Hand-over note after the visit to a builder of handling and packaging machines.

They need a compact AC servo motor with a built-in holding brake and resolver for the small axes of their machines. They expect to take 20,000 a year. Their fitters work on customers' sites with hand tools, so a damaged cable must be replaceable without opening the motor.

- **Output:** 0.85 Nm at stall, 0.6 Nm at 6,000 rpm (about 380 W), 3.4 Nm peak.
- **Running:** cogging at most 0.03 Nm, because they index slowly. Rotor balance G2.5 at 6,000 rpm.
- **Brake:** holds 1 Nm with the supply off; released by 24 V DC.
- **Shaft load:** 150 N across the shaft at the middle of its end, 50 N along it.
- **Mounting:** 55 mm square flange, 40 j6 spigot 2.5 mm high, four M5 screws on a 63 mm circle, put in from the motor's side. Plain shaft end 9 k6 x 20 with an M3 centre hole.
- **Room:** motors stand side by side at 65 mm pitch. At most 245 mm behind the flange face, cable glands included, and 60 mm above the shaft's axis. Cables leave toward the rear.
- **Cables:** separate power and signal pigtails, about 0.5 m long, ending in M23 x 1 couplings with 6 and 12 pins.
- **Drive:** their inverter has a 600 V link from 400 V mains and gives 1.8 A continuously, 7.5 A peak. It reads a three-speed resolver (7 V, 10 kHz) and a KTY84 temperature sensor. The sensor's circuit needs reinforced insulation from the winding, to IEC 61800-5-1.
- **Surroundings:** IP64, dust and splashes, up to 40 °C. No gear oil at the shaft.
- **Mass:** at most 2.6 kg with pigtails, since some motors ride on moving arms.
- **Cost:** they compare us with catalogue motors. We need a works cost of about €160, without the inverter.

**Design reasoning**

**1. What the loads ask of the shaft and bearings**

The worst case is 3.4 Nm together with 150 N across the shaft, 10 mm in front of the flange. At the foot of the 9 mm end, bending is 150 × 10 / 71.6 = 21 MPa and torsion 3,400 / 143 = 24 MPa. Together that is 46 MPa. Even tripled for the sharp step there, 138 MPa stays below C45's fatigue strength of about 250 MPa.

The bearings' middles are 121 mm apart. The front one carries 150 × 139 / 121 = 172 N. A sealed 6001 locates the shaft there; a 6000 floats at the rear, pushed forward by a wave washer: 89 N/mm × 0.8 mm = 71 N. With the 50 N added, the front bearing's equivalent load is 0.56 × 172 + 1.7 × 120 = 300 N. Against a rating of 5.1 kN, that gives (5,100 / 300)³ million turns, about 13,600 h at 6,000 rpm.

**2. No frame round the iron**

The flange sets a 55 mm square. A 3 mm aluminium frame would leave a 49 mm stack, with 2.5 mm of iron behind the slots. With 0.9 T in the gap, that iron would carry 0.9 × 15 / 3 / 2.5 = 1.8 T, which is saturated. The bare stack is therefore the motor's outer wall. It keeps about 5 mm of iron, at 0.9 T, and saves a part, which serves the cost target. It also passes heat straight to the air: the copper loses 3 × 1.8² × 4.9 = 48 W at stall when cold.

All four long corners of the stack are relieved so that the M5 heads can reach the flange.

**3. Keeping a 0.4 mm air gap true without a frame**

Long M3 screws alone can't centre the castings. Their 2.7 mm shanks in 3.4 mm holes would allow 0.35 mm of offset, nearly the whole gap. So three round sheets at each end of the stack form a pilot, ground true to the bore, with 0.02 mm play in the casting. One dowel at each end sets the angle. At peak torque it would see 3.4 / 0.027 = 126 N, or 18 MPa, even if the joint had no friction.

**4. Torque from 1.8 A, without cogging**

Nine tooth coils face six poles of neodymium magnets. Over the 29.2 × 55.5 mm rotor, 0.85 Nm is a shear of 11 kPa. I estimate 0.90 Nm at 1.8 A and 3.5 Nm at 7.5 A with hot magnets, and 200 V induced at 6,000 rpm, of some 420 V that the link can give.

Nine slots and six poles cog every 20 degrees. Skewing the stator would twist slots that must take straight liners and wedges. Instead the rotor has three packs, each turned on by 6.67 degrees. Every rotor sheet has all three keyways, so one sheet serves all packs. At peak, an outer pack puts 151 N on 3.25 × 1.2 mm of key flank, 39 MPa, before the retaining compound helps.

A glass bandage 0.25 mm thick holds the magnets. At 6,000 rpm each pulls about 23 N, which makes 5 MPa in the bandage. Two aluminium end plates are drilled for balance.

**5. Where the brake goes**

The bought 1 Nm brake closes by permanent magnet. Its hub has a 13 mm bore, so behind the 10 mm rear journal it would need a larger bearing. It sits ahead of that bearing, and one wall of the rear housing carries brake, bearing and resolver housing in line. Its 34 mm armature can't pass the 30 mm bore, so the hub goes on after the stator. A moulded guard keeps the winding's leads off the turning hub.

**6. Two cables in 245 mm**

With both outlets in one line, the signal block would have to start behind the power gland, and its own gland would end at 245.3 mm, with no room for the cable to bend. The blocks therefore stand in two lanes 25 mm apart, and the power gland passes beside the signal block. One block, barrel and gasket design serves both outlets, again for cost.

Plugs enter from outside, under each block. To change the power cable, a fitter undoes two block screws and the earth screw and pulls two plugs; for the signal cable, two screws and one plug.

**7. Heat, voltage and water**

- Insulation is class F: aramid-faced PET film liners (the model still lists plain PET, to be corrected) and glass-filled PPS mouldings. Liners stand 4 mm past the iron.
- The temperature sensor is a stem with reinforced insulation. Its tail reaches the resolver's room, so its wires stay away from the winding.
- I expect the housing to reach about 115 °C at stall, so all gaskets and O-rings are FKM. Cast collars stop the outlet gaskets at 1 mm from 1.25 mm, a squeeze of 20%. PUR pigtails commonly stand only 80 to 90 °C: the heat at their glands must be worked out, and a hotter-rated cable ordered if needed.
- Without oil, the sealed front bearing alone should close the shaft's end; if the IP64 test fails there, a shaft seal must go in.

**Making, at 20,000 a year**

- Front shield, housings, cover and outlet blocks: die-cast A380 with draft. Seats that must agree are cut in one set-up, except in the front shield, whose stack side is cut true to the bearing seat in a second one.
- Stator, rotor and pilot sheets: stamped from 0.5 mm M400-50A. The end sheets come from the stator's die.
- Formers and lead guard: injection-moulded PPS-GF40. Wedges: cut from profile of the same material.
- Shaft: turned, milled and ground C45. Barrels: turned brass, nickel-plated. End plates: turned 6061-T6.
- Tie screws: M3 × 110, headed and thread-rolled.
- Gaskets: pressed FKM.
- Slot liners: die-cut film, folded hot. Label and warning sign: die-cut film.
- Bought: magnets, bearings, brake, resolver, sensor, glands, plugs, pigtails, couplings and standard hardware.

**Assembly**

1. Weld the stack; line, wind and wedge it; add guard and sensor; impregnate; grind pilots and shoulders.
2. Build the rotor packs on the shaft, wrap, cure and balance.
3. Press the front shield, with its bearing, onto the shaft. Lower the stator over the rotor.
4. Choose the shim that sets the brake's gap and press on the hub. The shaft's drive end takes this force, estimated at 5 kN, on 40 mm²: 125 MPa. None passes through the balls.
5. Close the rear housing, with the brake's field in it, and tighten the tie screws.
6. Press on the rear bearing; add the washer and resolver housing.
7. Fit the resolver, turn it to zero and clamp it. Wire the signal socket.
8. Plug and close the outlets, then fit the cover.

Trimming the resolver's zero needs only the cover off.

**Check against the brief**

- Stall and peak torque: to be tested; estimates are 0.90 and 3.5 Nm.
- 0.6 Nm at 6,000 rpm: voltage suffices by estimate; heating to be tested.
- Cogging: to be tested; estimate 0.01 Nm.
- Balance G2.5: to be tested on every rotor; brake hub and resolver rotor go on later, so their share must be worked out.
- Brake: missed. It is rated at exactly 1 Nm, so it has no margin, and a hanging axis could sink. A stronger brake must go in, one that still holds 1 Nm with a margin when hot, to be tested in the motor. Its size has to be worked out: guard and sensor leave hardly any room round the 34 mm one, so they must move if it is wider, and it may take some of the 26 mm and 0.3 kg still free, and add cost. Like this one, it must release at 24 V DC.
- Shaft loads: met, with 46 MPa in the shaft, 172 N on the front bearing, and 71 N of preload against the 50 N.
- Mounting faces and couplings: met (flange 55, spigot 40 × 2.5, circle 63, shaft end 9 × 20 mm; M23 with 6 and 12 pins, on pigtails of 0.5 and 0.45 m). The near upper M5 screw has 72 mm behind the flange before the power pad, and the far upper one 127 mm before the signal pad, so both need an angled key.
- 65 mm pitch: met, 55.4 mm over the casting's trimmed stubs.
- Length: met, 219 of 245 mm. Height: met, 54.5 of 60 mm.
- Cable change without opening the motor: met.
- Inverter, resolver and sensor: matched by the bought parts; the sensor's insulation is to be tested in the motor.
- IP64 at 40 °C: to be tested. The 3 mm cover bows between its four screws, so its gasket is pressed only on a narrow bead.
- Mass: met, 2.3 of 2.6 kg.
- €160: not costed yet; it must be, stronger brake included, before release. The bare stack, shared sheets and common outlet parts serve it.

Weak spot, still open: 0.3 mm between power gland and signal block, less than the blocks' play on their screws, so the gland's hexagon or the block's corner must be cut back. Glands are tightened on the bench.

The housing is too hot to touch at stall, and that I don't accept unmarked: a yellow hot-surface sign, a triangle 24 mm wide, sits on top of the stack beside the rating label, where motors standing side by side don't hide it. The manual tells fitters to let the motor cool first, and the machine's builder to guard it wherever people can reach it in running. Housing and winding temperatures have to be tested at stall in air of 40 °C, with motors side by side at 65 mm.

The model that follows still has the 1 Nm brake, the 0.3 mm gap at the power gland and plain PET liners. I won't release it for production until these are put right.

design.py (build123d, millimetres) builds the pieces and their assembly, and ends with product, the parts list, where each made piece names the folder of its shop programs. Its other words: bodies: what moves as one, the first standing still; joins: how the copies of a body hold; joints: a tree, each at 0 in the pose drawn; stops: copies that meet at the end of a range; cables: drawn only; order: each copy with the way it comes from, and how far; show: about six seconds of the product at work; bends: pressed aside as the other moves; in_place: wound, tied or threaded where it sits; yearly: how many are made in a year; spec: the ratings, loads, sizes and flows of such a product; turn: leaves its place by turning; drives: what moves each axis; tools: tool points with their payload. Part 1 of 3:

FILE: design.py
"""Six-pole AC servo motor, 55 mm flange, with holding brake, resolver and two pigtails.

The shaft lies along x and the flange face at x = 0. Round pieces and castings are built with the shaft along their z,
their y pointing up and their x to the far side; a "station" is a place along the shaft.
"""
import math
from collections import namedtuple
from functools import cache

from build123d import *


# Standard faces: flange 55 with a 40 j6 spigot and four M5 holes on a 63 circle; shaft end 9 k6 x 20 (DIN 748)
SIDE = 55
HALF = SIDE / 2
FLANGE_T, FLANGE_R = 10, 2
SPIGOT_D, SPIGOT_H = 40, 2.5
MOUNT_PCD, MOUNT_D = 63, 5.8
END_D, END_L = 9, 20
PARTING_AT, STUB_W, STUB_H = -4, 1.4, 0.2  # the die's seam round the flange, and the trimmed stubs of its overflows
TOP_STUBS, SIDE_STUBS = ((-19.5, 7), (19.5, 7)), ((20, 6), (-7, 18))  # middle and length of each

# Sections of the body
SHIELD_L = 27
SHEET, STACK_L = 0.5, 55
REAR_L = 55.5
BOX_L = 30.5
COVER_GAP, COVER_T = 1.5, 3
STACK_FRONT = -SHIELD_L
STACK_REAR = STACK_FRONT - STACK_L
STACK_MIDDLE = STACK_FRONT - STACK_L / 2
BOX_FRONT = STACK_REAR - REAR_L
BOX_REAR = BOX_FRONT - BOX_L

# Outline: each long corner is relieved about its mounting hole; the rear castings stand higher than the stack
RELIEF_R, EDGE_R = 4.5, 1.2
MOUNT_AT = MOUNT_PCD / 2 * math.cos(math.radians(45))
LEDGE = MOUNT_AT - RELIEF_R
TOP = 31.5
NOTCH_AT, NOTCH_W, NOTCH_DEPTH = 8.5, 1.6, 0.45
LABEL = (29, 29, 0.2)
LABEL_AT, LABEL_R = -43, 1.5
SIGN_R, SIGN_AT = 15, -73  # hot-surface warning sign (ISO 7010 W017): from its middle to its corners before rounding, and its place

# Die casting
DRAFT_OUT, DRAFT_IN, DRAFT_PIN = 0.7, 1.3, 2
STOCK, BORE_STOCK, CAST_R = 0.8, 0.5, 0.8
LEAD_IN = 0.5

# M3 screws hold everything; a tapped hole is (thread, drilled depth)
# Screws, barrels and glands go in with locking compound, but for the earth screw, which has a lock washer
M3, M3_CORE, M3_CLEAR, M3_HEAD = 3, 2.5, 3.4, 5.5
DRILL_POINT, HOLE_CHAMFER = 140, 0.3
SCREW_AT = (23.5, 13.5)
TIES = [(-SCREW_AT[0], SCREW_AT[1]), (SCREW_AT[1], SCREW_AT[0]), (SCREW_AT[0], -SCREW_AT[1]), (-SCREW_AT[1], -SCREW_AT[0])]
TIE_SEAT, TIE_POCKET_R = 47, 3.1
TIE_L, TIE_TAP = 110, (9.5, 11.5)
TIE_SHANK, TIE_THREAD_L, KEY_AF, KEY_DEPTH = 2.7, 14, 2.5, 1.6
DOWELS = [SCREW_AT]  # one clocks each shield on the stack
DOWEL_D, DOWEL_L, DOWEL_DEPTH, DOWEL_PLAY = 3, 10, 6, 0.1
DOWEL_CORE, DOWEL_DRILLED, DOWEL_REAMED = 2.8, 7, 2.98
COVER_SCREWS = [(i * SCREW_AT[0], j * SCREW_AT[1]) for i in (1, -1) for j in (1, -1)]
COVER_SCREW_L, COVER_TAP = 10, (7, 9)

# Sealed bearings, 2RS with clearance C3 (bore, outside, width, outside of the inner ring), and their rings (DIN 472 28 x 1.2, DIN 471 12 x 1)
FRONT_BEARING, REAR_BEARING = (12, 28, 8, 17.1), (10, 26, 8, 15.1)
FRONT_BEARING_AT, REAR_BEARING_AT = -4, -125
BORE_GROOVE, BORE_RING_T = (29.4, 1.3), 1.2
SHAFT_GROOVE, SHAFT_RING_T = (11.5, 1.1), 1
JOURNAL_PRESS, SEAT_PRESS = 0.005, 0.01  # journals k5, front seat M6: they take about 9 of the 11 to 25 microns of C3
SHIM = (20, 27.9, 0.2)  # DIN 988, chosen to take up the locating bearing's end play
FRONT_SHOULDER = FRONT_BEARING_AT - FRONT_BEARING[2]
FRONT_SEAT_D, BORE_RING_AT = FRONT_BEARING[1] - SEAT_PRESS, FRONT_BEARING_AT + SHIM[2]
SPIGOT_BORE, SHOULDER_BORE, HUB_D, HUB_END, SHIELD_WEB = 34, 24, 35, -14, 5
WAVE_WASHER, WAVE_FREE = (19, 25.6, 0.35), 2.8  # three waves, 89 N/mm
WAVE_GAP, WAVE_PRESS = 2, 0.2  # in this gap it presses with 70 N, at 1030 MPa

# Rooms in the castings
ROOM_D = 48
CHANNEL, CHANNEL_R = (-15, 10, 25), 2  # in the roof, for the sockets of winding and brake: from, to, height
BRAKE_SEAT, BRAKE_SEAT_D, REAR_WEB = 41, 44.4, 4
REAR_HUB_D, REAR_POCKET_D, BOSS_R = 30.5, 45, 3.2
ROOF_SLOT, ROOF_SLOT_AT = (22, 3.8, 10.5), (-3.5, 27.2)  # cores the roof out from behind
BOX_SCREWS = [(i * 7, j * 21.5) for i in (1, -1) for j in (1, -1)]
BOX_SCREW_L, BOX_TAP = 12, (8, 10)
BOX_WALL, BOX_FLOOR, BOX_SPIGOT, BOX_BORE, SLIP = 2, 5, 2.5, 22, 0.04
WAY_D, WAY_BAY_R = 3.8, 2.6  # the temperature sensor's stem passes both walls in one line
FLOOR_BOSS, FLOOR_BOSS_AT = (5, 6, 2.4), 25.2  # keeps the hole of the signal outlet's front screw blind

# Stack: it is built to height and laser-welded along its notches, which also bonds every sheet to earth. After impregnation its two pilots and
# shoulders are ground on a mandrel in the bore, square to it and 55 +-0.03 apart; the bare shoulders bear on the shields
SHOULDER_CUT = SHEET / 2  # what is ground from an end lamination at the nominal height
EDGE_BREAK = 0.2  # the front shoulder stands proud of the shield's drafted wall, so its ground edge is broken at 45 degrees
SHEETS = round((STACK_L + 2 * SHOULDER_CUT) / SHEET) - 2  # between the two end laminations
PILOT_D, PILOT_PLAY, PILOT_SHEETS, PILOT_DEPTH, PILOT_LEAD_IN = 49, 0.02, 3, 2.5, 0.3
IRON_L = SHEET * (SHEETS + 2 + 2 * PILOT_SHEETS)
IRON_FRONT, IRON_REAR = STACK_MIDDLE + IRON_L / 2, STACK_MIDDLE - IRON_L / 2

# Stator: nine tooth coils in star, class F; every path from wire to iron is 4 long, and the coil ends are 3 through air from the castings
SLOTS, BORE_D, TOOTH_W = 9, 30, 5.2
SLOT_MOUTH, SLOT_SHOULDER, SLOT_FLOOR, SLOT_R = 2.2, 16.3, 22, 0.75
TEETH = [70 + k * 360 / SLOTS for k in range(SLOTS)]
HALF_PITCH = 180 / SLOTS
PEG_AT, PEG_HOLE, PEG_D, PEG_L = 22.7, 1.5, 1.4, 1.3  # only the pilot laminations have these holes, one behind each tooth
FORMER_D, FORMER_BORE, FORMER_T, FORMER_H, FORMER_WALL = 47, 30.3, 4, 9, 1.2
FORMER_PLAY, NOSE_R, NOSE_CORE, NOSE_CORE_AT = 0.1, 1, (5, 2.7), 19
COIL_IN, COIL_GAP, COIL_ROUND = 18.1, 1.2, 0.6  # the gap lets the winding needle through
LINER_T, LINER_GAP, LINER_TIP_R = 0.25, 1.8, 0.5  # its lips turn in under the tooth tips, and leave this gap
LINER_L = IRON_L + 2 * FORMER_T
FIN_T, WEDGE_OVER = 1, 1.5  # the wedge's fin parts the two phases in a slot, and stands this far past the liner
LINK_RADII, LEAD_START = (18.4, 19.3, 20.2), 20.5  # the radii at which the phases' links run and their leads start
TOOTH_HALF = TOOTH_W / 2 + LINER_T
NOSE_HALF = TOOTH_HALF - NOSE_R
FORMER_REAR, GUARD_AT = IRON_REAR - FORMER_T, IRON_REAR - FORMER_H

# Temperature sensor: a double-insulated stem, in the one slot that no link passes; its tail is a plug in the resolver's room
SENSOR_D, SENSOR_L, SENSOR_SET = 2.8, 57, 1.7  # the last: its tip's distance from the former's base
SENSOR_RADIUS, SENSOR_ANGLE = 20.8, TEETH[0] - HALF_PITCH
SENSOR_PLUG, SENSOR_GRIP = (4, 5.5), 3
SENSOR_TIP = FORMER_REAR - SENSOR_SET
SENSOR_TAIL = SENSOR_TIP - SENSOR_L

# Lead guard: a funnel on the rear former that shuts the turning brake off from the leads, and carries the winding's socket and the sensor
GUARD_BORE, GUARD_WALL, GUARD_SPIGOT, GUARD_CONE, GUARD_L = 35.4, 1.2, 2.5, 4.8, 12.75
GUARD_NOTCH = (-13.6, -3.6, 2.5)  # for the brake's socket and a feeler gauge: from, to, depth
RAIL_PITCH, RAIL_TOP, RAIL_SET, CRADLE_W = 7.6, 20, 1, 4.4

# Rotor: three packs of six loaf magnets under a bandage. Each pack is turned on by a third of the cogging period, which takes the cogging from 0.2 to 0.01 Nm
POLES, SEGMENTS, AIR_GAP, BANDAGE_T = 6, 3, 0.4, 0.25
SKEW = 360 / math.lcm(SLOTS, POLES) / SEGMENTS
ROTOR_D = BORE_D - 2 * AIR_GAP
MAGNET_D = ROTOR_D - 2 * BANDAGE_T
CORE_D, CORE_FLATS, MAGNET_W, RIB_H = 15, 22, 11.4, 0.8
PACK_SHEETS, MAGNET_L = 37, 18.4
PACK_L = PACK_SHEETS * SHEET
CORE_FRONT, CORE_REAR = STACK_MIDDLE + SEGMENTS * PACK_L / 2, STACK_MIDDLE - SEGMENTS * PACK_L / 2
KEY_W, KEY_L, KEY_SEAT, KEY_ROOF, KEY_PLAY = 3, 28, 1.8, 1.4, 0.05  # DIN 6885 A; the depths of its keyways in shaft and core
BALANCE_L, BALANCE_AT = 12, (-21.5, 21.5)  # two empty pockets in line with the shaft's keyway offset the key's weight: length, places from its middle
KEYWAYS = [k * 360 / SEGMENTS - (k - 1) * SKEW for k in range(SEGMENTS)]  # every sheet has all three; each pack goes on by its own
PLATE_T, PLATE_LIP = 3.5, 1
PRESS, HUB_PRESS = 0.04, 0.025  # interference of the balancing plates, which go on hot, and of the brake hub
CORE_SEAT_D = CORE_D - SLIP
PLATE_BORE = CORE_SEAT_D - PRESS
COLLAR_D, HUB_SEAT_D, NECK_D, TAIL_D = 17, 13, 12.5, 9
END_TAP, TAIL_TAP = (9, 12), (9, 11)

# Permanent-magnet brake, 24 V, 1 Nm
BRAKE_D, BRAKE_L, BRAKE_BORE, BRAKE_FLANGE, BRAKE_SPIGOT = 34, 19, 14, 4, 1.5
BRAKE_PCD, BRAKE_ANGLES, BRAKE_EAR_R, BRAKE_SCREW_L = 38, (30, 150, 270), 3, 8
POLE_IN_D, POLE_OUT_BORE, POLE_BASE, BRAKE_MAGNET = 20, 30, 2, (22, 2.5)
ARMATURE_T, BRAKE_LIFT, LEAF_T, RIVET_PCD, RIVET_D = 2.5, 0.2, 0.25, 26, 2
BRAKE_HUB_L, BRAKE_HUB_D, BRAKE_GUIDE_D, BRAKE_DISC_T = 10, 19, 16, 2.5
HUB_SHIM = (13.1, 19, 0.5)  # DIN 988, between the hub and its shoulder; chosen in steps of 0.05, it sets the brake's gap
BRAKE_AT = STACK_REAR - BRAKE_SEAT
POLE_FACE = BRAKE_AT + BRAKE_L
LEAF_GAP = LEAF_T + BRAKE_LIFT

# Size 15 frameless resolver with two servo clamps
RESOLVER_D, RESOLVER_L, RESOLVER_BORE, RESOLVER_ROTOR_D = 36.83, 16.1, 6, 21.4
RESOLVER_GROOVE, RESOLVER_LAND, RESOLVER_PILOT = (34.4, 2), 2.4, 1
RESOLVER_FLAT, FLAT_L = 2.5, 14  # from the axis; it is milled with the keyway, and so clocks the resolver's rotor to the magnets
CLAMP_PCD, CLAMP_T, CLAMP_HEEL, CLAMP_W, CLAMP_SCREW_L = 44, 4, (1.7, 2.4), 5.4, 8
HEAVY_WASHER = (3.2, 9, 1)  # DIN 7349
RESOLVER_AT = BOX_FRONT - BOX_FLOOR + RESOLVER_PILOT
SHAFT_TAIL = RESOLVER_AT - RESOLVER_L + 0.5

# Sockets under the power outlet: (along, across) of their middle from the block's, their size, foot and top, their contacts, and their plug's window
Header = namedtuple("Header", "at size foot top depth pins pitch window_at window")
WINDING_HEADER = Header(at=(-0.5, 4), size=(5.2, 11.2), foot=19.2, top=24.1, depth=3.5, pins=3, pitch=3, window_at=(-0.5, 4), window=(5.4, 11))
BRAKE_HEADER = Header(at=(-7.9, 2.5), size=(3.8, 6.2), foot=10, top=22, depth=3.5, pins=2, pitch=2, window_at=(-7.2, 2.5), window=(5.4, 7))
HEADER_WALL, PLUG_PLAY, HEADER_PLUG_TOP = 0.9, 0.3, 29.5
WINDOW_AT, WINDOW, WINDOW_R, WINDOW_FOOT = (0, -3.5), (8, 11), 1.7, 22.5  # panel cut-out for the signal socket

# Outlets: station and place across of each block's middle, and height of its pad; from that middle, its windows (place, size) and its sump
Outlet = namedtuple("Outlet", "station across pad windows sump sump_l")
POWER = Outlet(station=-98.5, across=-12.5, pad=32, windows=tuple((h.window_at, h.window) for h in (WINDING_HEADER, BRAKE_HEADER)), sump=(1.5, -8), sump_l=10)
SIGNAL = Outlet(station=-153, across=12.5, pad=30, windows=((WINDOW_AT, WINDOW),), sump=(2.2, 8), sump_l=16)
OUTLETS = (POWER, SIGNAL)
BLOCK, BLOCK_H, BLOCK_R, BLOCK_GAP = 29, 21.5, 3, 1
BLOCK_WALL, BLOCK_REAR_WALL, BLOCK_THREAD_L = 2.2, 5.5, 9.5
BLOCK_SCREWS = [(11, -11), (-11, 11)]
BLOCK_SEAT, BLOCK_NOTCH_R = 17, 3.4
BLOCK_SCREW_L, BLOCK_TAP, PAD_PIN_L = 22, (5.2, 6), 8.7
POWER_PAD_L, PAD_W = 32.5, 32
WELL, WELL_FLOOR = 22, 27.5
SUMP_W, SUMP_FLOOR = 5.5, 18.5
EARTH_AT, EARTH_TAP, EARTH_SCREW_L, LUG_T, LUG_L = (-7, -7), (6.5, 8), 6, 0.7, 6.7
LOCK_WASHER = (3.2, 6, 0.4)  # DIN 6798
SQUEEZE = 0.2  # share by which the gaskets are pressed
BEAD_W, GASKET_WEB = 1, 1.2  # the cover's gasket is pressed only on a bead round the room; its web outside that is thinner than the gap
STOP_D, SEAL_BOSS_R = 5.6, 4.2  # a collar round each screw passes through the gasket and sets its squeeze; the seal runs inside it
BARREL_D, BARREL_L, BARREL_Z = 20, 22.5, 10
THREAD_D, BARREL_PITCH, GLAND_PITCH = 16, 1, 1.5  # M16 x 1 into the block, M16 x 1.5 for the gland (EN 60423)
BARREL_NOSE, BARREL_RELIEF, BARREL_BORE, BARREL_TAP = 6.5, (14.2, 2), 11, (10.5, 13.5)  # the tap goes three pitches past the gland
BARREL_ORING, BARREL_SEAL_D = (14, 1.5), 16.6  # it lies in the thread's relief, and is pressed 20% by this bore in the block
ORING, ORING_GAP = (17, 1.5), 1.15  # bore and cord; it lies round the gland's collar, which seats on the barrel and leaves it this gap
GLAND_L, SADDLE_L, SADDLE_SCREW_AT = 28, 6.5, 6.8
GLAND_THREAD_L, SADDLE_SCREW_L = 6, 10
POWER_D, SIGNAL_D = 9, 7.5
SHEATH_T, GRIP = 1.2, 0.15  # the clamps press the sheath in by GRIP
PLUG_TOP, SOCKET_TOP, SOCKET_FOOT, PIN_PITCH, PLUG_NOSE = 35, 32, 25, 2, (6.6, 9.6)  # of the signal socket
LATCH_W, LATCH_ROOT, LATCH_ROOM = 3, 3.5, 0.6  # its latches hang from this height above the well's floor, with this room behind and beside them

# Pigtails in their loose loop, and their M23 x 1 couplings as they lie: cap's end, heading, rise; (diameter, length) of cap, sleeve and gland nut
COUPLING_THREAD = 23
INSERT, PIN_CIRCLE = (-4, 8), 11  # the insulator's ends, from the cap's edge
POWER_LOOP = ((-192, -11, 70), (-220, -9, 70), (-252, -16, 71), (-279, -22, 60), (-293, -38, 42), (-282, -61, 24), (-256, -73, 20), (-227, -67, 27),
              (-220, -66, 33), (-195, -23, 76), (-208, 9, 86), (-224, 31, 77), (-240, 32, 65), (-251, 18, 55))
SIGNAL_LOOP = ((-248, 3, 64), (-275, -3, 56), (-293, -24, 34), (-288, -50, 14), (-262, -65, 6), (-234, -59, 14), (-216, -48, 37), (-213, -34, 55),
               (-209, -15, 77), (-227, 17, 79), (-237, 25, 49))
Coupling = namedtuple("Coupling", "outlet cable loop at heading rise cap sleeve nut pins")
POWER_COUPLING = Coupling(POWER, POWER_D, POWER_LOOP, at=(-276, -77, 44), heading=72, rise=6, cap=(26.5, 21), sleeve=(27.5, 33), nut=(26, 16), pins=6)
SIGNAL_COUPLING = Coupling(SIGNAL, SIGNAL_D, SIGNAL_LOOP, at=(-280, -40, 11.7), heading=54, rise=19, cap=(25, 18), sleeve=(25, 22.5), nut=(23.5, 14.5), pins=12)

UP = (Align.CENTER, Align.CENTER, Align.MIN)
DOWN = (Align.CENTER, Align.CENTER, Align.MAX)


# ---------------------------------------------------------------- shared sketches and features
def tan(angle):
    return math.tan(math.radians(angle))


def polar(radius, angle):
    return radius * math.cos(math.radians(angle)), radius * math.sin(math.radians(angle))


def turned_by(corners, angle):
    c, s = polar(1, angle)
    return [(x * c - y * s, x * s + y * c, r) for x, y, r in corners]


def rounded(corners, plane=Plane.XY):
    """A face through corners (x, y, radius)."""
    with BuildSketch(plane) as sketch:
        Polygon(*[c[:2] for c in corners], align=None)
        for radius in sorted({c[2] for c in corners} - {0}):
            fillet([v for v in sketch.vertices() if any(r == radius and math.dist((v.X, v.Y), (x, y)) < 1e-4 for x, y, r in corners)], radius)
    return sketch.sketch


def section(points):
    """The half section (radius, z) of a round piece."""
    return rounded([(r, z, 0) for r, z in points], Plane.XZ)


def outline(top=HALF):
    """Corners of the body's outline."""
    corner = lambda high: [(HALF, LEDGE, EDGE_R), (LEDGE, LEDGE, RELIEF_R), (LEDGE, high, EDGE_R)]
    far_side = [(x, -y, r) for x, y, r in corner(HALF)[::-1]] + corner(top)
    return far_side + [(-x, y, r) for x, y, r in far_side[::-1]]


def box_outline():
    """The resolver housing's: its far upper corner is filled out as the pad of the signal outlet."""
    step = SIGNAL.across - BLOCK / 2 - 0.5
    corners = outline(TOP)
    return corners[:3] + [(HALF, SIGNAL.pad, EDGE_R), (step, SIGNAL.pad, 1), (step - 2, TOP, 2)] + corners[6:]


def drafted(sketch, way, depth, angle, end_r=0):
    """A prism that narrows along way, with its far end rounded."""
    with BuildPart() as prism:
        extrude(sketch, depth, dir=way)
        sides = [face for face in prism.faces() if abs(face.normal_at().dot(Vector(way))) < 0.5]
        draft(sides, Plane(sketch.face().center(), z_dir=way), angle)
        if end_r:
            fillet(prism.faces().sort_by(Axis((0, 0, 0), way))[-1].edges(), end_r)
    return prism.part


def blind_hole(d, depth, core, drilled, lead_in=HOLE_CHAMFER):
    """A tapped or reamed hole from z = 0 down, with its chamfer and the drill's point."""
    with BuildPart() as hole:
        mouth = [(d / 2 + lead_in, 0), (d / 2, -lead_in)] if lead_in else [(d / 2, 0)]
        revolve(section([(0, 0), *mouth, (d / 2, -depth), (core / 2, -depth), (core / 2, -drilled), (0, -drilled - core / 2 / tan(DRILL_POINT / 2))]), Axis.Z)
    return hole.part


def tapped(depths, lead_in=HOLE_CHAMFER):
    return blind_hole(M3, depths[0], M3_CORE, depths[1], lead_in)


def dowel_hole():
    return blind_hole(DOWEL_REAMED, DOWEL_DEPTH, DOWEL_CORE, DOWEL_DRILLED)


def pilot_recess():
    """Takes a pilot of the stack; from z = 0 down."""
    r = PILOT_D / 2
    with BuildPart() as recess:
        revolve(section([(0, 0), (r + PILOT_LEAD_IN, 0), (r, -PILOT_LEAD_IN), (r, -PILOT_DEPTH), (0, -PILOT_DEPTH)]), Axis.Z)
    return recess.part


def from_behind(z, places):
    """Places on a face that looks toward -z."""
    return [Location((x, y, z), (0, 180, 0)) for x, y in places]


def pad_plane(outlet, origin, height):
    """An outlet's pad on a casting whose z = 0 is at the station origin: x along the shaft, y across, z up."""
    return Plane((outlet.across, height, outlet.station - origin), x_dir=(0, 0, 1), z_dir=(0, 1, 0))


def well_corners(inset=0):
    """The well under an outlet block; it keeps clear of the block's two screws."""
    edge, boss = WELL / 2 - inset, BLOCK_SCREWS[0][0] - SEAL_BOSS_R - inset
    half = [(boss, -edge, 1), (boss, -boss, 2), (edge, -boss, 1), (edge, edge, 2)]
    return half + turned_by(half, 180)


def well(outlet, origin):
    """Formed by a slide from above; drafted, with a flat floor for the socket."""
    rise = STOCK + outlet.pad - WELL_FLOOR
    return drafted(rounded(well_corners(), pad_plane(outlet, origin, outlet.pad + STOCK)), (0, -1, 0), rise, DRAFT_PIN, 0.5)


def sump(outlet, origin):
    """A pocket in the well's floor that cores out the pad's corner."""
    with BuildSketch(pad_plane(outlet, origin, WELL_FLOOR + 1)) as mouth:
        with Locations(outlet.sump):
            RectangleRounded(outlet.sump_l, SUMP_W, 1.5)
    return drafted(mouth.sketch, (0, -1, 0), WELL_FLOOR + 1 - SUMP_FLOOR, DRAFT_PIN, 0.5)


def wave_ring(bore, outside, thickness, height):
    """A ring with three waves, from z = 0 to height; it is lowest at 0 degrees."""
    swing = (height - thickness) / 2
    rims = [Edge.make_spline([(*polar(d / 2, a), swing * (1 - math.cos(math.radians(3 * a)))) for a in range(0, 360, 10)], periodic=True) for d in (bore, outside)]
    return Solid.extrude(Face.make_surface_from_curves(*rims), (0, 0, thickness))


def tube(bore, outside, length):
    with BuildPart() as piece:
        Cylinder(outside / 2, length, align=UP)
        Hole(bore / 2)
    return piece.part


# ---------------------------------------------------------------- castings
def cast_spigot(d, top):
    """A spigot with its turning stock, rounded into the face that it stands on."""
    r = d / 2 + BORE_STOCK
    with BuildPart() as spigot:
        revolve(rounded([(0, 0, 0), (r + 2, 0, 0), (r + 2, STOCK, 0), (r + 0.2, STOCK, CAST_R), (r, top, 0), (0, top, 0)], Plane.XZ), Axis.Z)
    return spigot.part


def shield_casting():
    """The front shield as cast; z = 0 is the flange face."""
    parting = Plane.XY.offset(STOCK)
    back, spigot_top = -SHIELD_L - STOCK, SPIGOT_H + STOCK
    seat_r, shoulder_r = FRONT_BEARING[1] / 2 - BORE_STOCK, SHOULDER_BORE / 2 - BORE_STOCK
    with BuildPart() as casting:
        with BuildSketch(parting) as plate:
            RectangleRounded(SIDE, SIDE, FLANGE_R)
        add(drafted(plate.sketch, (0, 0, -1), FLANGE_T + STOCK, DRAFT_OUT))
        add(drafted(rounded(outline(), parting), (0, 0, -1), STOCK - back, DRAFT_OUT))
        # in front of the seam, top and sides lean the other way
        lean_from = PARTING_AT - (STOCK - PARTING_AT) * tan(DRAFT_OUT) / tan(DRAFT_IN)
        with BuildSketch(Plane.XY.offset(lean_from)) as front:
            with Locations((0, -HALF)):
                RectangleRounded(SIDE, 2 * SIDE, FLANGE_R)
        with BuildPart(mode=Mode.SUBTRACT):
            with Locations((0, 0, lean_from)):
                Box(2 * SIDE, 2 * SIDE, FLANGE_T, align=UP)
            add(drafted(front.sketch, (0, 0, 1), FLANGE_T, DRAFT_IN), mode=Mode.SUBTRACT)
        for turn, stubs in ((90, TOP_STUBS), (0, SIDE_STUBS), (180, [(-middle, length) for middle, length in SIDE_STUBS])):
            for middle, length in stubs:
                with Locations(Rot(0, 0, turn) * Pos(HALF, middle, PARTING_AT)):
                    Box(2 * STUB_H, length, STUB_W)
        add(cast_spigot(SPIGOT_D, spigot_top))
        # cored bearing seat
        recess_r, shoulder = SPIGOT_BORE / 2 - BORE_STOCK, FRONT_SHOULDER + BORE_STOCK
        revolve(rounded([(0, spigot_top, 0), (recess_r, spigot_top, 0), (recess_r - 0.2, BORE_STOCK, CAST_R), (seat_r, BORE_STOCK, 0), (seat_r - 0.5, shoulder, CAST_R),
                         (shoulder_r, shoulder, 0), (shoulder_r - 0.2, HUB_END, 0), (0, HUB_END, 0)], Plane.XZ), Axis.Z, mode=Mode.SUBTRACT)
        # room for the coil ends, cored out round the bearing hub
        room_r = ROOM_D / 2 - (-SHIELD_WEB - back) * tan(DRAFT_IN)
        hub_r = HUB_D / 2 + (-SHIELD_WEB - HUB_END) * tan(DRAFT_PIN)
        revolve(rounded([(0, back, 0), (ROOM_D / 2, back, 0), (room_r, -SHIELD_WEB, 1.5), (hub_r, -SHIELD_WEB, 1.5), (HUB_D / 2, HUB_END, CAST_R), (0, HUB_END, 0)], Plane.XZ),
                Axis.Z, mode=Mode.SUBTRACT)
        with Locations(parting), GridLocations(2 * MOUNT_AT, 2 * MOUNT_AT, 2, 2):
            Cone(MOUNT_D / 2 - 0.9, MOUNT_D / 2 - 0.4, FLANGE_T + STOCK, align=DOWN, mode=Mode.SUBTRACT)
    return casting.part


def make_front_shield():
    seat_r, groove_top = FRONT_SEAT_D / 2, BORE_RING_AT + BORE_RING_T
    with BuildPart() as shield:
        add(shield_casting())
        # flange face, spigot, bearing seat and ring groove, turned in one chucking
        revolve(section([(SIDE, 0), (SPIGOT_D / 2, 0), (SPIGOT_D / 2, SPIGOT_H - LEAD_IN), (SPIGOT_D / 2 - LEAD_IN, SPIGOT_H), (SPIGOT_BORE / 2, SPIGOT_H), (SPIGOT_BORE / 2, 0),
                         (seat_r + LEAD_IN, 0), (seat_r, -LEAD_IN), (seat_r, groove_top), (BORE_GROOVE[0] / 2, groove_top), (BORE_GROOVE[0] / 2, groove_top - BORE_GROOVE[1]),
                         (seat_r, groove_top - BORE_GROOVE[1]), (seat_r, FRONT_SHOULDER), (SHOULDER_BORE / 2, FRONT_SHOULDER), (SHOULDER_BORE / 2, HUB_END - 1), (0, HUB_END - 1),
                         (0, 2 * SPIGOT_H), (SIDE, 2 * SPIGOT_H)]), Axis.Z, mode=Mode.SUBTRACT)
        split(bisect_by=Plane.XY.offset(-SHIELD_L), keep=Keep.TOP)
        with Locations(*from_behind(-SHIELD_L, [(0, 0)])):
            add(pilot_recess(), mode=Mode.SUBTRACT)
        with GridLocations(2 * MOUNT_AT, 2 * MOUNT_AT, 2, 2):
            Hole(MOUNT_D / 2)
        with Locations(*from_behind(-SHIELD_L, TIES)):
            add(tapped(TIE_TAP), mode=Mode.SUBTRACT)
        with Locations(*from_behind(-SHIELD_L, DOWELS)):
            add(dowel_hole(), mode=Mode.SUBTRACT)
    return shield.part


def outer_screw(outlet):
    """The one of a block's two screws that stands over the body's corner."""
    return max(BLOCK_SCREWS, key=lambda p: p[1] * outlet.across)


def pad_pins(outlet, origin):
    """They core the bosses of the outer screw and, under the power outlet, of the earth screw."""
    holes = [(outer_screw(outlet), outlet.pad + STOCK, PAD_PIN_L)] + [(EARTH_AT, WELL_FLOOR, EARTH_TAP[0])] * (outlet == POWER)
    with BuildPart() as pins:
        for place, top, depth in holes:
            with Locations(pad_plane(outlet, origin, top)), Locations(place):
                Cone(M3_CORE / 2 - 0.3, M3_CORE / 2 - 0.05, depth, align=DOWN)
    return pins.part


def tie_leads(places):
    """Pins that core the first length of the tie holes."""
    with BuildPart() as pins:
        with Locations(*places):
            Cone(M3_CLEAR / 2 - 0.45, M3_CLEAR / 2 - 0.1, 3 * M3_CLEAR, align=DOWN)
    return pins.part


def rear_casting():
    """The rear housing as cast; z = 0 is the face on the stack."""
    parting, back = Plane.XY.offset(STOCK), Plane.XY.offset(-REAR_L - STOCK)
    room_depth, pocket_depth = BRAKE_SEAT - BORE_STOCK + STOCK, REAR_L + STOCK - BRAKE_SEAT - REAR_WEB
    pad_side, pad_top, pad_foot = POWER.across + BLOCK / 2 + 0.5, POWER.pad + STOCK, SCREW_AT[1]
    with BuildPart() as casting:
        add(drafted(rounded(outline(TOP), parting), (0, 0, -1), REAR_L + 2 * STOCK, DRAFT_OUT))
        add(drafted(rounded([(-HALF, pad_foot, 0), (pad_side, pad_foot, 0), (pad_side, pad_top, 0), (-HALF, pad_top, 0)], parting), (0, 0, -1), POWER_PAD_L + STOCK, DRAFT_OUT))
        # room for coil ends and brake, with the channel in its roof
        with BuildSketch(parting) as room:
            Circle(ROOM_D / 2)
        add(drafted(room.sketch, (0, 0, -1), room_depth, DRAFT_IN, CAST_R), mode=Mode.SUBTRACT)
        channel = [(x, y, CHANNEL_R) for x, y in ((CHANNEL[0], 0), (CHANNEL[1], 0), CHANNEL[1:], CHANNEL[::2])]
        add(drafted(rounded(channel, parting), (0, 0, -1), room_depth - 2, DRAFT_IN, CAST_R), mode=Mode.SUBTRACT)
        # the bearing wall is cored out from behind, leaving its hub and four bosses
        with BuildSketch(back) as pocket:
            Circle(REAR_POCKET_D / 2)
            with Locations(*BOX_SCREWS):
                Circle(BOSS_R, mode=Mode.SUBTRACT)
            with Locations(polar(SENSOR_RADIUS, SENSOR_ANGLE)):
                Circle(WAY_BAY_R)
            fillet([v for v in pocket.vertices() if abs(v.Y) > HALF / 2 and abs(math.hypot(v.X, v.Y) - REAR_POCKET_D / 2) < 0.01], 1.2)
            Circle(REAR_HUB_D / 2, mode=Mode.SUBTRACT)
        add(drafted(pocket.sketch, (0, 0, 1), pocket_depth, DRAFT_IN, 0.5), mode=Mode.SUBTRACT)
        with BuildSketch(back) as slot:
            with Locations(ROOF_SLOT_AT):
                RectangleRounded(*ROOF_SLOT[:2], 1.5)
        add(drafted(slot.sketch, (0, 0, 1), ROOF_SLOT[2], DRAFT_PIN, CAST_R), mode=Mode.SUBTRACT)
        with Locations(back):
            seat_r, seat_l = REAR_BEARING[1] / 2 - BORE_STOCK, REAR_L + 2 * STOCK - room_depth
            Cone(seat_r, seat_r - seat_l * tan(DRAFT_PIN), seat_l, align=UP, mode=Mode.SUBTRACT)
        # open pockets for the heads of the tie screws
        rise = REAR_L + STOCK - TIE_SEAT
        radius = TIE_POCKET_R + rise * tan(DRAFT_IN)
        x, y = -SCREW_AT[0] + radius, SCREW_AT[1] - radius
        for turn in (0, 90, 180, 270):
            notch = turned_by([(x, y, radius), (x, LEDGE + 3, 0), (-SIDE, LEDGE + 3, 0), (-SIDE, y, 0)], turn)
            add(drafted(rounded(notch, back), (0, 0, 1), rise, DRAFT_IN), mode=Mode.SUBTRACT)
        add(tie_leads([(*p, STOCK) for p in TIES] + from_behind(-TIE_SEAT, TIES)), mode=Mode.SUBTRACT)
        add(well(POWER, STACK_REAR), mode=Mode.SUBTRACT)
        add(sump(POWER, STACK_REAR), mode=Mode.SUBTRACT)
        add(pad_pins(POWER, STACK_REAR), mode=Mode.SUBTRACT)
    return casting.part


def machined_pad(outlet, origin):
    """What the mill takes from an outlet's pad: its stock, the two tapped holes and the windows."""
    pad = pad_plane(outlet, origin, outlet.pad)
    with BuildPart() as cut:
        with Locations(pad):
            Box(2 * BLOCK, PAD_W, 2 * STOCK, align=UP)
            with Locations(*BLOCK_SCREWS):
                add(tapped(BLOCK_TAP))
        with BuildSketch(pad):
            for place, size in outlet.windows:
                with Locations(place):
                    RectangleRounded(*size, WINDOW_R)
        extrude(amount=WINDOW_FOOT - outlet.pad)
    return cut.part


def make_rear_housing():
    seat_r = REAR_BEARING[1] / 2
    with BuildPart() as housing:
        add(rear_casting())
        split(bisect_by=Plane.XY, keep=Keep.BOTTOM)
        split(bisect_by=Plane.XY.offset(-REAR_L), keep=Keep.TOP)
        add(pilot_recess(), mode=Mode.SUBTRACT)
        # one bore centres the brake, the floating bearing and the resolver housing
        revolve(section([(0, 1 - BRAKE_SEAT), (BRAKE_SEAT_D / 2, 1 - BRAKE_SEAT), (BRAKE_SEAT_D / 2, -BRAKE_SEAT), (seat_r + LEAD_IN, -BRAKE_SEAT), (seat_r, -BRAKE_SEAT - LEAD_IN),
                         (seat_r, LEAD_IN - REAR_L), (seat_r + LEAD_IN, -REAR_L), (0, -REAR_L)]), Axis.Z, mode=Mode.SUBTRACT)
        with Locations(*TIES):
            Hole(M3_CLEAR / 2)
        with Locations(*DOWELS):
            add(dowel_hole(), mode=Mode.SUBTRACT)
        with Locations((0, 0, 1 - BRAKE_SEAT)):
            with Locations(*[polar(BRAKE_PCD / 2, a) for a in BRAKE_ANGLES]):
                Cylinder(M3_CLEAR / 2, REAR_WEB + 2, align=DOWN, mode=Mode.SUBTRACT)
            with Locations(polar(SENSOR_RADIUS, SENSOR_ANGLE)):
                Cylinder(WAY_D / 2, REAR_WEB + 2, align=DOWN, mode=Mode.SUBTRACT)
        with Locations(*from_behind(-REAR_L, BOX_SCREWS)):
            add(tapped(BOX_TAP), mode=Mode.SUBTRACT)
        add(machined_pad(POWER, STACK_REAR), mode=Mode.SUBTRACT)
        with Locations(pad_plane(POWER, STACK_REAR, WELL_FLOOR)), Locations(EARTH_AT):
            add(tapped(EARTH_TAP, 0), mode=Mode.SUBTRACT)
    return housing.part


def box_room(inset=0):
    """The inside of the resolver housing: it follows the outline and steps round the bosses of the cover screws."""
    wide, boss_x, boss_y, ledge = HALF - BOX_WALL - inset, SCREW_AT[0] - SEAL_BOSS_R - inset, SCREW_AT[1] - SEAL_BOSS_R - inset, LEDGE - BOX_WALL - inset
    slant = 2 * LEDGE - 1 - 1.4 * inset
    corner = [(wide, boss_y, 1.5), (boss_x, boss_y, 2), (boss_x, slant - boss_x, 2), (ledge, slant - ledge, 2), (ledge, wide, 2.5)]
    far_side = [(x, -y, r) for x, y, r in corner[::-1]] + corner
    return far_side + [(-x, y, r) for x, y, r in far_side[::-1]]


def clamp_pins():
    """They core the holes that are tapped for the resolver's clamps."""
    with BuildPart() as pins:
        with Locations((0, 0, STOCK)), PolarLocations(CLAMP_PCD / 2, 2):
            Cone(M3_CORE / 2 + (BOX_FLOOR + STOCK) * tan(DRAFT_OUT), M3_CORE / 2, BOX_FLOOR + STOCK, align=DOWN)
    return pins.part


def box_casting():
    """The resolver housing as cast; z = 0 is the face on the rear housing."""
    parting, length = Plane.XY.offset(-BOX_L - STOCK), BOX_L + 2 * STOCK
    with_stock = [(x, y + STOCK * (y == SIGNAL.pad), r) for x, y, r in box_outline()]
    bore_r, spigot_top = BOX_BORE / 2 - BORE_STOCK, BOX_SPIGOT + BORE_STOCK
    with BuildPart() as casting:
        add(drafted(rounded(with_stock, parting), (0, 0, 1), length, DRAFT_OUT))
        # the ledges are bevelled toward the tie screws' heads
        for turn in (135, 225, 315):
            corner = polar(math.hypot(HALF, LEDGE) - 0.3, turn + 45 - math.degrees(math.atan2(LEDGE, HALF)))
            with Locations(Plane((*corner, -BOX_L / 2), x_dir=(*polar(1, turn + 90), 0), z_dir=(*polar(1, turn), tan(9)))):
                Box(8, 2 * BOX_L, 4, align=UP, mode=Mode.SUBTRACT)
        add(drafted(rounded(box_room(), parting), (0, 0, 1), BOX_L + STOCK - BOX_FLOOR, DRAFT_IN, 0.5), mode=Mode.SUBTRACT)
        with BuildSketch(Plane.XY.offset(0.6 - BOX_FLOOR)) as boss:
            with Locations((SIGNAL.across + BLOCK_SCREWS[0][1], FLOOR_BOSS_AT)):
                RectangleRounded(*FLOOR_BOSS[:2], 1.5)
        add(drafted(boss.sketch, (0, 0, -1), FLOOR_BOSS[2] + 0.6, DRAFT_IN, 0.5))
        add(cast_spigot(REAR_BEARING[1], spigot_top))
        revolve(section([(0, -BOX_FLOOR), (bore_r, -BOX_FLOOR), (bore_r - 0.4, spigot_top), (0, spigot_top)]), Axis.Z, mode=Mode.SUBTRACT)
        add(clamp_pins(), mode=Mode.SUBTRACT)
        add(well(SIGNAL, BOX_FRONT), mode=Mode.SUBTRACT)
        add(sump(SIGNAL, BOX_FRONT), mode=Mode.SUBTRACT)
        add(pad_pins(SIGNAL, BOX_FRONT), mode=Mode.SUBTRACT)
    return casting.part


def make_resolver_housing():
    spigot_r, pilot_r, seat = (REAR_BEARING[1] - SLIP) / 2, (RESOLVER_D + SLIP / 2) / 2, RESOLVER_PILOT - BOX_FLOOR
    with BuildPart() as housing:
        add(box_casting())
        split(bisect_by=Plane.XY.offset(-BOX_L), keep=Keep.TOP)
        # the spigot centres it and presses the wave washer; the pilot takes the resolver; both are turned in one chucking
        revolve(section([(SIDE, 0), (spigot_r, 0), (spigot_r, BOX_SPIGOT - 0.3), (spigot_r - 0.3, BOX_SPIGOT), (BOX_BORE / 2, BOX_SPIGOT), (BOX_BORE / 2, seat), (pilot_r, seat),
                         (pilot_r, 0.3 - BOX_FLOOR), (pilot_r + 0.3, -BOX_FLOOR), (0, -BOX_FLOOR), (0, 2 * BOX_SPIGOT), (SIDE, 2 * BOX_SPIGOT)]), Axis.Z, mode=Mode.SUBTRACT)
        with Locations(*BOX_SCREWS):
            Hole(M3_CLEAR / 2, BOX_FLOOR + 1)
        with Locations(polar(SENSOR_RADIUS, SENSOR_ANGLE)):
            Hole(WAY_D / 2, BOX_FLOOR + 1)
        with PolarLocations(CLAMP_PCD / 2, 2):
            Hole(M3 / 2, BOX_FLOOR + 1)
        with Locations(*from_behind(-BOX_L, COVER_SCREWS)):
            add(tapped(COVER_TAP), mode=Mode.SUBTRACT)
        add(machined_pad(SIGNAL, BOX_FRONT), mode=Mode.SUBTRACT)
    return housing.part


def make_end_cover():
    """z = 0 is the face on the gasket."""
    with BuildPart() as cover:
        add(drafted(rounded(box_outline()), (0, 0, -1), COVER_T, 3, CAST_R))
        with BuildSketch(Plane.XY.offset(-COVER_T)) as panel:
            Circle(SPIGOT_BORE / 2)
        add(drafted(panel.sketch, (0, 0, 1), 0.8, 30), mode=Mode.SUBTRACT)  # sunk panel
        with Locations(*COVER_SCREWS):
            Cone(M3_CLEAR / 2 + COVER_T * tan(3), M3_CLEAR / 2, COVER_T, align=DOWN, mode=Mode.SUBTRACT)
            Cone(STOP_D / 2, STOP_D / 2 - COVER_GAP * tan(3), COVER_GAP, align=UP)
            Cylinder(M3_CLEAR / 2, COVER_GAP, align=UP, mode=Mode.SUBTRACT)
    return cover.part


def make_cover_gasket():
    """z = 0 lies on the cover. Its narrow bead seals without bowing the cover, and its lip goes into the housing and keeps it in place."""
    thickness = COVER_GAP / (1 - SQUEEZE)
    with BuildPart() as gasket:
        extrude(rounded(box_outline()), GASKET_WEB, dir=(0, 0, 1))
        extrude(rounded(box_room(-BEAD_W)), thickness, dir=(0, 0, 1))
        extrude(rounded(box_room(0.2)), thickness + 1.5, dir=(0, 0, 1))
        extrude(rounded(box_room(1.2)), 2 * thickness, both=True, mode=Mode.SUBTRACT)
        with Locations(*COVER_SCREWS):
            Hole(STOP_D / 2)
    return gasket.part


# ---------------------------------------------------------------- outlets
def block_corners(rear):
    half = BLOCK / 2
    return [(-rear, -half, CAST_R), (half, -half, BLOCK_R), (half, half, BLOCK_R), (-rear, half, CAST_R)]


def block_room():
    side, rear, boss = BLOCK / 2 - BLOCK_WALL, BLOCK / 2 - BLOCK_REAR_WALL, BLOCK_SCREWS[0][0] - BLOCK_NOTCH_R - 1.6
    return [(-rear, -side, 1.5), (boss, -side, 1.5), (boss, -boss, 3), (side, -boss, 1.5), (side, side, 1.5), (-boss, side, 1.5), (-boss, boss, 1), (-rear, boss, 1.5)]


def barrel_core():
    """The slide's tip, which cores the hole for the barrel."""
    with BuildPart() as tip:
        with Locations(Plane((-BLOCK / 2 - STOCK, 0, BARREL_Z), z_dir=(1, 0, 0))):
            Cone(THREAD_D / 2 - 1, THREAD_D / 2 - 1.3, BLOCK_REAR_WALL + 2 * STOCK, align=UP)
    return tip.part


def block_casting():
    """An outlet block as cast: z = 0 on its gasket, x along the shaft."""
    half, reach = BLOCK / 2, BLOCK_SCREWS[0][0] - BLOCK_NOTCH_R
    brow = half - BLOCK_H * tan(DRAFT_OUT)
    with BuildPart() as casting:
        add(drafted(rounded(block_corners(half + STOCK)), (0, 0, 1), BLOCK_H, DRAFT_OUT, 0.5))
        # the front top edge is rounded like the upright ones
        round_off = [(0, BLOCK_H + 0.1, 0), (brow + 0.1, BLOCK_H + 0.1, BLOCK_R + 1), (brow + 0.3, BLOCK_H / 2, 0), (BLOCK, BLOCK_H / 2, 0), (BLOCK, BLOCK, 0), (0, BLOCK, 0)]
        extrude(rounded(round_off, Plane.XZ), BLOCK, both=True, mode=Mode.SUBTRACT)
        add(drafted(rounded(block_room()), (0, 0, 1), BLOCK_H - BLOCK_WALL, DRAFT_IN, 0.8), mode=Mode.SUBTRACT)
        add(barrel_core(), mode=Mode.SUBTRACT)
        # the screw heads are sunk into two opposite corners
        for turn in (0, 180):
            notch = turned_by([(reach, -reach, BLOCK_NOTCH_R), (reach, -BLOCK, 0), (BLOCK, -BLOCK, 0), (BLOCK, -reach, 0)], turn)
            add(drafted(rounded(notch, Plane.XY.offset(BLOCK_H)), (0, 0, -1), BLOCK_H - BLOCK_SEAT, DRAFT_PIN), mode=Mode.SUBTRACT)
        with Locations(*BLOCK_SCREWS):
            Cone(STOP_D / 2 - BLOCK_GAP * tan(3), STOP_D / 2, BLOCK_GAP, align=DOWN)
            with Locations((0, 0, BLOCK_SEAT)):
                Cone(M3_CLEAR / 2 + (BLOCK_SEAT + BLOCK_GAP) * tan(DRAFT_OUT), M3_CLEAR / 2, BLOCK_SEAT + BLOCK_GAP, align=DOWN, mode=Mode.SUBTRACT)
    return casting.part


def make_outlet_block():
    rear_face = Plane((-BLOCK / 2, 0, BARREL_Z), z_dir=(-1, 0, 0))
    with BuildPart() as block:
        add(block_casting())
        split(bisect_by=rear_face, keep=Keep.BOTTOM)
        with Locations(rear_face):
            Hole(THREAD_D / 2, BLOCK_THREAD_L)
            CounterSinkHole(BARREL_SEAL_D / 2, BARREL_SEAL_D / 2 + HOLE_CHAMFER, BARREL_RELIEF[1], 90)
    return block.part


def make_outlet_gasket():
    """Its lip goes into the well."""
    thickness = BLOCK_GAP / (1 - SQUEEZE)
    with BuildPart() as gasket:
        extrude(rounded(block_corners(BLOCK / 2)), thickness / 2, both=True)
        extrude(rounded(well_corners(0.2)), thickness / 2 + 1.5, dir=(0, 0, -1))
        extrude(rounded(well_corners(1.2)), 3 * thickness, both=True, mode=Mode.SUBTRACT)
        with Locations(*BLOCK_SCREWS):
            Hole(STOP_D / 2)
    return gasket.part


def barrel_profile():
    """The outside, from the threaded nose to the gland's end; z = 0 is the shoulder on the block."""
    thread, relief, r = THREAD_D / 2, BARREL_RELIEF[0] / 2, BARREL_D / 2
    return [(thread - 0.7, -BARREL_NOSE), (thread, 0.7 - BARREL_NOSE), (thread, -BARREL_RELIEF[1]), (relief, -BARREL_RELIEF[1]), (relief, 0),
            (r - 0.3, 0), (r, 0.3), (r, BARREL_L - 0.3), (r - 0.3, BARREL_L)]


def make_barrel():
    with BuildPart() as barrel:
        revolve(section([(BARREL_BORE / 2, -BARREL_NOSE), *barrel_profile(), (BARREL_BORE / 2, BARREL_L)]), Axis.Z)
        with Locations((0, 0, BARREL_L)):
            add(blind_hole(THREAD_D, BARREL_TAP[0], THREAD_D - GLAND_PITCH, BARREL_TAP[1], lead_in=0), mode=Mode.SUBTRACT)
    return barrel.part


def make_gland(cable_d):
    """EMC gland with the fixed half of its strain-relief clamp; z = 0 is the face on the O-ring."""
    clamp_at = GLAND_L - SADDLE_L
    with BuildPart() as gland:
        collar = ORING[0] / 2
        neck = [p for z in (3.5, 4.5, 5.5) for p in ((7.5, z), (8, z + 0.5))]
        revolve(section([(0, -GLAND_THREAD_L - ORING_GAP), (THREAD_D / 2, -GLAND_THREAD_L - ORING_GAP), (THREAD_D / 2, -ORING_GAP), (collar, -ORING_GAP), (collar, 0), (7.5, 0), *neck,
                         (8.3, 6), (8.7, 6.4), (8.7, 12), (8.5, 12), (8.5, 20), (8, 20.5), (6.5, 20.5), (6.5, clamp_at), (0, clamp_at)]), Axis.Z)
        for start, length, flats in ((0, 3, 20), (10.5, 4, 18)):
            with BuildSketch(Plane.XY.offset(start)):
                RegularPolygon(flats / 2, 6, major_radius=False)
                Circle(flats * 0.55, mode=Mode.INTERSECT)
            extrude(amount=length)
        extrude(saddle_section(cable_d, Plane.XY.offset(clamp_at).rotated((0, 0, 180))), SADDLE_L)
        Hole(cable_d / 2)
        with Locations(Plane.XZ), Locations((SADDLE_SCREW_AT, clamp_at + SADDLE_L / 2), (-SADDLE_SCREW_AT, clamp_at + SADDLE_L / 2)):
            Hole(M3 / 2)
    return gland.part


def saddle_section(cable_d, plane=Plane.XY, grip=0):
    with BuildSketch(plane) as half:
        Circle(cable_d / 2 + 2)
        RectangleRounded(2 * SADDLE_SCREW_AT + 6, 6, 1)
        with Locations((0, -grip)):
            Circle(cable_d / 2, mode=Mode.SUBTRACT)
        split(bisect_by=Plane.ZX.offset(0.4), keep=Keep.TOP)
    return half.sketch


def make_saddle(cable_d):
    with BuildPart() as saddle:
        extrude(saddle_section(cable_d, grip=GRIP), SADDLE_L / 2 - 0.1, both=True)
        with Locations(Plane.ZX.offset(3)), GridLocations(1, 2 * SADDLE_SCREW_AT, 1, 2):
            Hole(M3_CLEAR / 2 - 0.1)
            Cylinder(3, cable_d, align=UP, mode=Mode.SUBTRACT)
    return saddle.part

def make_socket():
    """The signal outlet's keyed panel socket, with two latches that hang in slots in its wall, where the plug backs them; z = 0 on the well's floor."""
    width, length, foot = WINDOW[0] - 0.3, WINDOW[1] - 0.3, SOCKET_FOOT - WELL_FLOOR
    back = (PLUG_NOSE[0] - width) / 2
    slot = [(back - LATCH_ROOM, LATCH_ROOT), (width, LATCH_ROOT), (width, foot), (back - LATCH_ROOM, foot)]
    latch = [(0, LATCH_ROOT), (0, foot - 0.1), (0.6, foot - 0.1), (0, foot - 1.8), (back, foot - 1.8), (back, LATCH_ROOT)]
    with BuildPart() as socket:
        with BuildSketch():
            RectangleRounded(width + 2, length + 1, 1)
        extrude(amount=SOCKET_TOP - WELL_FLOOR)
        with BuildSketch():
            RectangleRounded(width - 1.8, length, WINDOW_R)
        extrude(amount=foot)
        for side in (1, -1):
            extrude(rounded([(side * (width / 2 + x), z, 0) for x, z in slot], Plane.XZ), LATCH_W / 2 + LATCH_ROOM, both=True, mode=Mode.SUBTRACT)
            extrude(rounded([(side * (width / 2 + x), z, 0) for x, z in latch], Plane.XZ), LATCH_W / 2, both=True)
        extrude(plug_section(*PLUG_NOSE, Plane.XY.offset(1)), SOCKET_TOP - WELL_FLOOR, mode=Mode.SUBTRACT)
    return socket.part


def plug_section(along, across, plane):
    """One corner is cut off as the key."""
    x, y = along / 2, across / 2
    return rounded([(-x, -y, 0), (x, -y, 0), (x, y - 1, 0), (x - 1, y, 0), (-x, y, 0)], plane)


def make_plug():
    with BuildPart() as plug:
        extrude(plug_section(*PLUG_NOSE, Plane.XY.offset(1)), SOCKET_TOP - WELL_FLOOR - 1)
        with Locations((0, 0, SOCKET_TOP - WELL_FLOOR)):
            Box(WINDOW[0], WINDOW[1], PLUG_TOP - SOCKET_TOP, align=UP)
    return plug.part


def header_nose(h):
    """The hollow of a socket under the power outlet, and the nose of its plug; z = 0 at the socket's top."""
    return extrude(plug_section(*(size - 2 * HEADER_WALL for size in h.size), Plane.XY), h.depth, dir=(0, 0, -1), mode=Mode.PRIVATE)


def make_winding_socket():
    """It stands on the guard's two rails, against their front ends; z = 0 at its top."""
    h = WINDING_HEADER
    with BuildPart() as socket:
        Box(*h.size, h.top - h.foot, align=DOWN)
        chamfer(socket.faces().sort_by(Axis.Z)[-1].edges().filter_by(Axis.X), HEADER_WALL - 0.1)
        add(header_nose(h), mode=Mode.SUBTRACT)
        with Locations((-RAIL_SET, 0, RAIL_TOP - h.top)), GridLocations(1, RAIL_PITCH, 1, 2):
            Box(h.size[0], GUARD_WALL, RAIL_TOP - h.foot, align=DOWN, mode=Mode.SUBTRACT)
    return socket.part


def make_brake_socket():
    """It comes on the brake's outer pole; z = 0 at its top."""
    h = BRAKE_HEADER
    with BuildPart() as socket:
        Box(*h.size, h.top - h.foot, align=DOWN)
        add(header_nose(h), mode=Mode.SUBTRACT)
        with Locations((0, -POWER.across - h.at[1], -h.top)):
            Cylinder(BRAKE_D / 2, 2 * h.size[0], rotation=(0, 90, 0), mode=Mode.SUBTRACT)
    return socket.part


def make_header_plug(h):
    """Its body fills its window, so that no spare lead can drop through; z = 0 at the socket's top."""
    with BuildPart() as plug:
        add(header_nose(h))
        with BuildSketch():
            with Locations((h.window_at[0] - h.at[0], h.window_at[1] - h.at[1])):
                RectangleRounded(*(size - 2 * PLUG_PLAY for size in h.window), WINDOW_R - PLUG_PLAY)
        extrude(amount=HEADER_PLUG_TOP - h.top)
    return plug.part


def make_earth_lug():
    with BuildPart() as lug:
        Cylinder(M3_HEAD / 2, LUG_T, align=UP)
        Box(LUG_L - 1, 2.6, LUG_T, align=(Align.MIN, Align.CENTER, Align.MIN))
        with Locations((LUG_L, 0, 1.3)):
            Cylinder(1.3, 3.4, rotation=(0, 90, 0), align=DOWN)
        Hole(M3_CLEAR / 2 - 0.1)
    return lug.part


# ---------------------------------------------------------------- stator
def slot_flank(depth, inset=0):
    """Half the slot's width at that distance from the axis."""
    return depth * tan(HALF_PITCH) - (TOOTH_W / 2 + inset) / math.cos(math.radians(HALF_PITCH))


def slot_corners(inset=0):
    """A slot along +x, open toward the bore."""
    floor, mouth = SLOT_FLOOR - inset, SLOT_MOUTH / 2
    side = [(BORE_D / 2 - 1, mouth, 0.3), (SLOT_SHOULDER, mouth, 0.3), (SLOT_SHOULDER, slot_flank(SLOT_SHOULDER, inset), 0.3), (floor, slot_flank(floor, inset), SLOT_R - inset)]
    return [(x, -y, r) for x, y, r in side] + side[::-1]


def lamination_corners():
    """The outline, with two fine notches a side where the trimming punches overlap."""
    notch = lambda y: [(HALF, y - NOTCH_W / 2, 0.5), (HALF - NOTCH_DEPTH, y, 0.5), (HALF, y + NOTCH_W / 2, 0.5)]
    quarter = notch(-NOTCH_AT) + notch(NOTCH_AT) + outline()[3:6]
    return [corner for turn in (0, 90, 180, 270) for corner in turned_by(quarter, turn)]


def stator_opening():
    """The bore and the nine slots."""
    with BuildSketch() as opening:
        Circle(BORE_D / 2)
        with PolarLocations(0, SLOTS, TEETH[0] + HALF_PITCH):
            add(rounded(slot_corners()))
    return opening.sketch


def make_stator_lamination():
    with BuildPart() as lamination:
        with BuildSketch():
            add(rounded(lamination_corners()))
            add(stator_opening(), mode=Mode.SUBTRACT)
            with Locations(*TIES):
                Circle(M3_CLEAR / 2, mode=Mode.SUBTRACT)
            with Locations(*DOWELS):
                Circle((DOWEL_D + DOWEL_PLAY) / 2, mode=Mode.SUBTRACT)
        extrude(amount=SHEET)
    return lamination.part


def shoulder_level(end):
    """Where the ground shoulder lies in the front (end 1) or rear (end -1) end lamination."""
    return SHEET / 2 + end * (SHEET / 2 - SHOULDER_CUT)


def end_lamination(end):
    """The last full sheet of the stack, with the shoulder ground into it round the pilot."""
    with BuildPart() as lamination:
        add(make_stator_lamination())
        with BuildSketch(Plane.XY.offset(shoulder_level(end))):
            Circle(SIDE)
            Circle((PILOT_D - PILOT_PLAY) / 2, mode=Mode.SUBTRACT)
        extrude(amount=end * SHEET, mode=Mode.SUBTRACT)
    return lamination.part


def make_front_end_lamination():
    """The outer edge of its shoulder lies open to the hand, and is broken."""
    with BuildPart() as lamination:
        add(end_lamination(1))
        with BuildPart(mode=Mode.SUBTRACT):
            land = Plane.XY.offset(shoulder_level(1) - EDGE_BREAK)
            with Locations(land):
                Box(2 * SIDE, 2 * SIDE, SHEET, align=UP)
            add(drafted(rounded(outline(), land), (0, 0, 1), SHEET, 45), mode=Mode.SUBTRACT)
    return lamination.part


def make_rear_end_lamination():
    return end_lamination(-1)


def pilot_notch():
    """One of three notches in the pilot's rim, for its weld seams."""
    r = PILOT_D / 2
    return [(r + 1, -NOTCH_W, 0.3), (r - NOTCH_DEPTH, -NOTCH_W / 4, 0.5), (r - NOTCH_DEPTH, NOTCH_W / 4, 0.5), (r + 1, NOTCH_W, 0.3)]


def make_pilot_lamination():
    """Three of these round sheets at each end of the stack centre a shield."""
    with BuildPart() as lamination:
        with BuildSketch():
            Circle((PILOT_D - PILOT_PLAY) / 2)
            add(stator_opening(), mode=Mode.SUBTRACT)
            with PolarLocations(PEG_AT, SLOTS, TEETH[0]):
                Circle(PEG_HOLE / 2, mode=Mode.SUBTRACT)
            with PolarLocations(0, 3, TEETH[0] + HALF_PITCH):
                add(rounded(pilot_notch()), mode=Mode.SUBTRACT)
        extrude(amount=SHEET)
    return lamination.part


def liner_side(inset):
    """Half of the liner's outer (inset 0) or inner face: floor, flank, and the lip under the tooth tip."""
    floor, lip = SLOT_FLOOR - inset, SLOT_SHOULDER + inset
    return [(floor, slot_flank(floor, inset), SLOT_R - inset), (lip, slot_flank(lip, inset), LINER_TIP_R - inset), (lip, LINER_GAP / 2, 0)]


def make_slot_liner():
    """Film that lines a slot all round, up to its mouth."""
    side = liner_side(LINER_T) + liner_side(0)[::-1]
    with BuildPart() as liner:
        extrude(rounded(side + [(x, -y, r) for x, y, r in side[::-1]]), LINER_L / 2, both=True)
    return liner.part


def wedge_section():
    """Its back bears on the liner's lips and its roof on the two coils, and its fin stands between these."""
    cos, sin = polar(1, HALF_PITCH)
    inset, back = LINER_T + 0.1, SLOT_SHOULDER + LINER_T
    corner = COIL_IN * cos + (TOOTH_W / 2 + inset) * sin
    side = [(back, slot_flank(back, inset)), (corner, slot_flank(corner, inset)), ((COIL_IN - FIN_T / 2 * sin) / cos, FIN_T / 2), (SLOT_FLOOR - inset, FIN_T / 2)]
    return side + [(x, -y) for x, y in side[::-1]]


def make_slot_wedge():
    """Closes the slot after winding, and is its phase separator."""
    with BuildPart() as wedge:
        with BuildSketch():
            Polygon(*wedge_section(), align=None)
        extrude(amount=LINER_L / 2 + WEDGE_OVER, both=True)
    return wedge.part


def nose_core():
    """The pocket that hollows a former's nose from below."""
    with BuildSketch() as mouth:
        with Locations((NOSE_CORE_AT, 0)):
            RectangleRounded(*NOSE_CORE, 1.2)
    return drafted(mouth.sketch, (0, 0, 1), FORMER_T + NOSE_R - FORMER_WALL, DRAFT_IN, 0.8)


def former_slot():
    """The opening in a former that a liner's end stands in."""
    return drafted(rounded(turned_by(slot_corners(-FORMER_PLAY), HALF_PITCH), Plane.XY.offset(FORMER_T)), (0, 0, -1), FORMER_T, -DRAFT_OUT)


def former_bore():
    """The bore of a former's base; it narrows away from the stack, as the slots that open into it do."""
    with BuildSketch(Plane.XY.offset(FORMER_T)) as top:
        Circle(FORMER_BORE / 2)
    return drafted(top.sketch, (0, 0, -1), FORMER_T, -DRAFT_OUT)
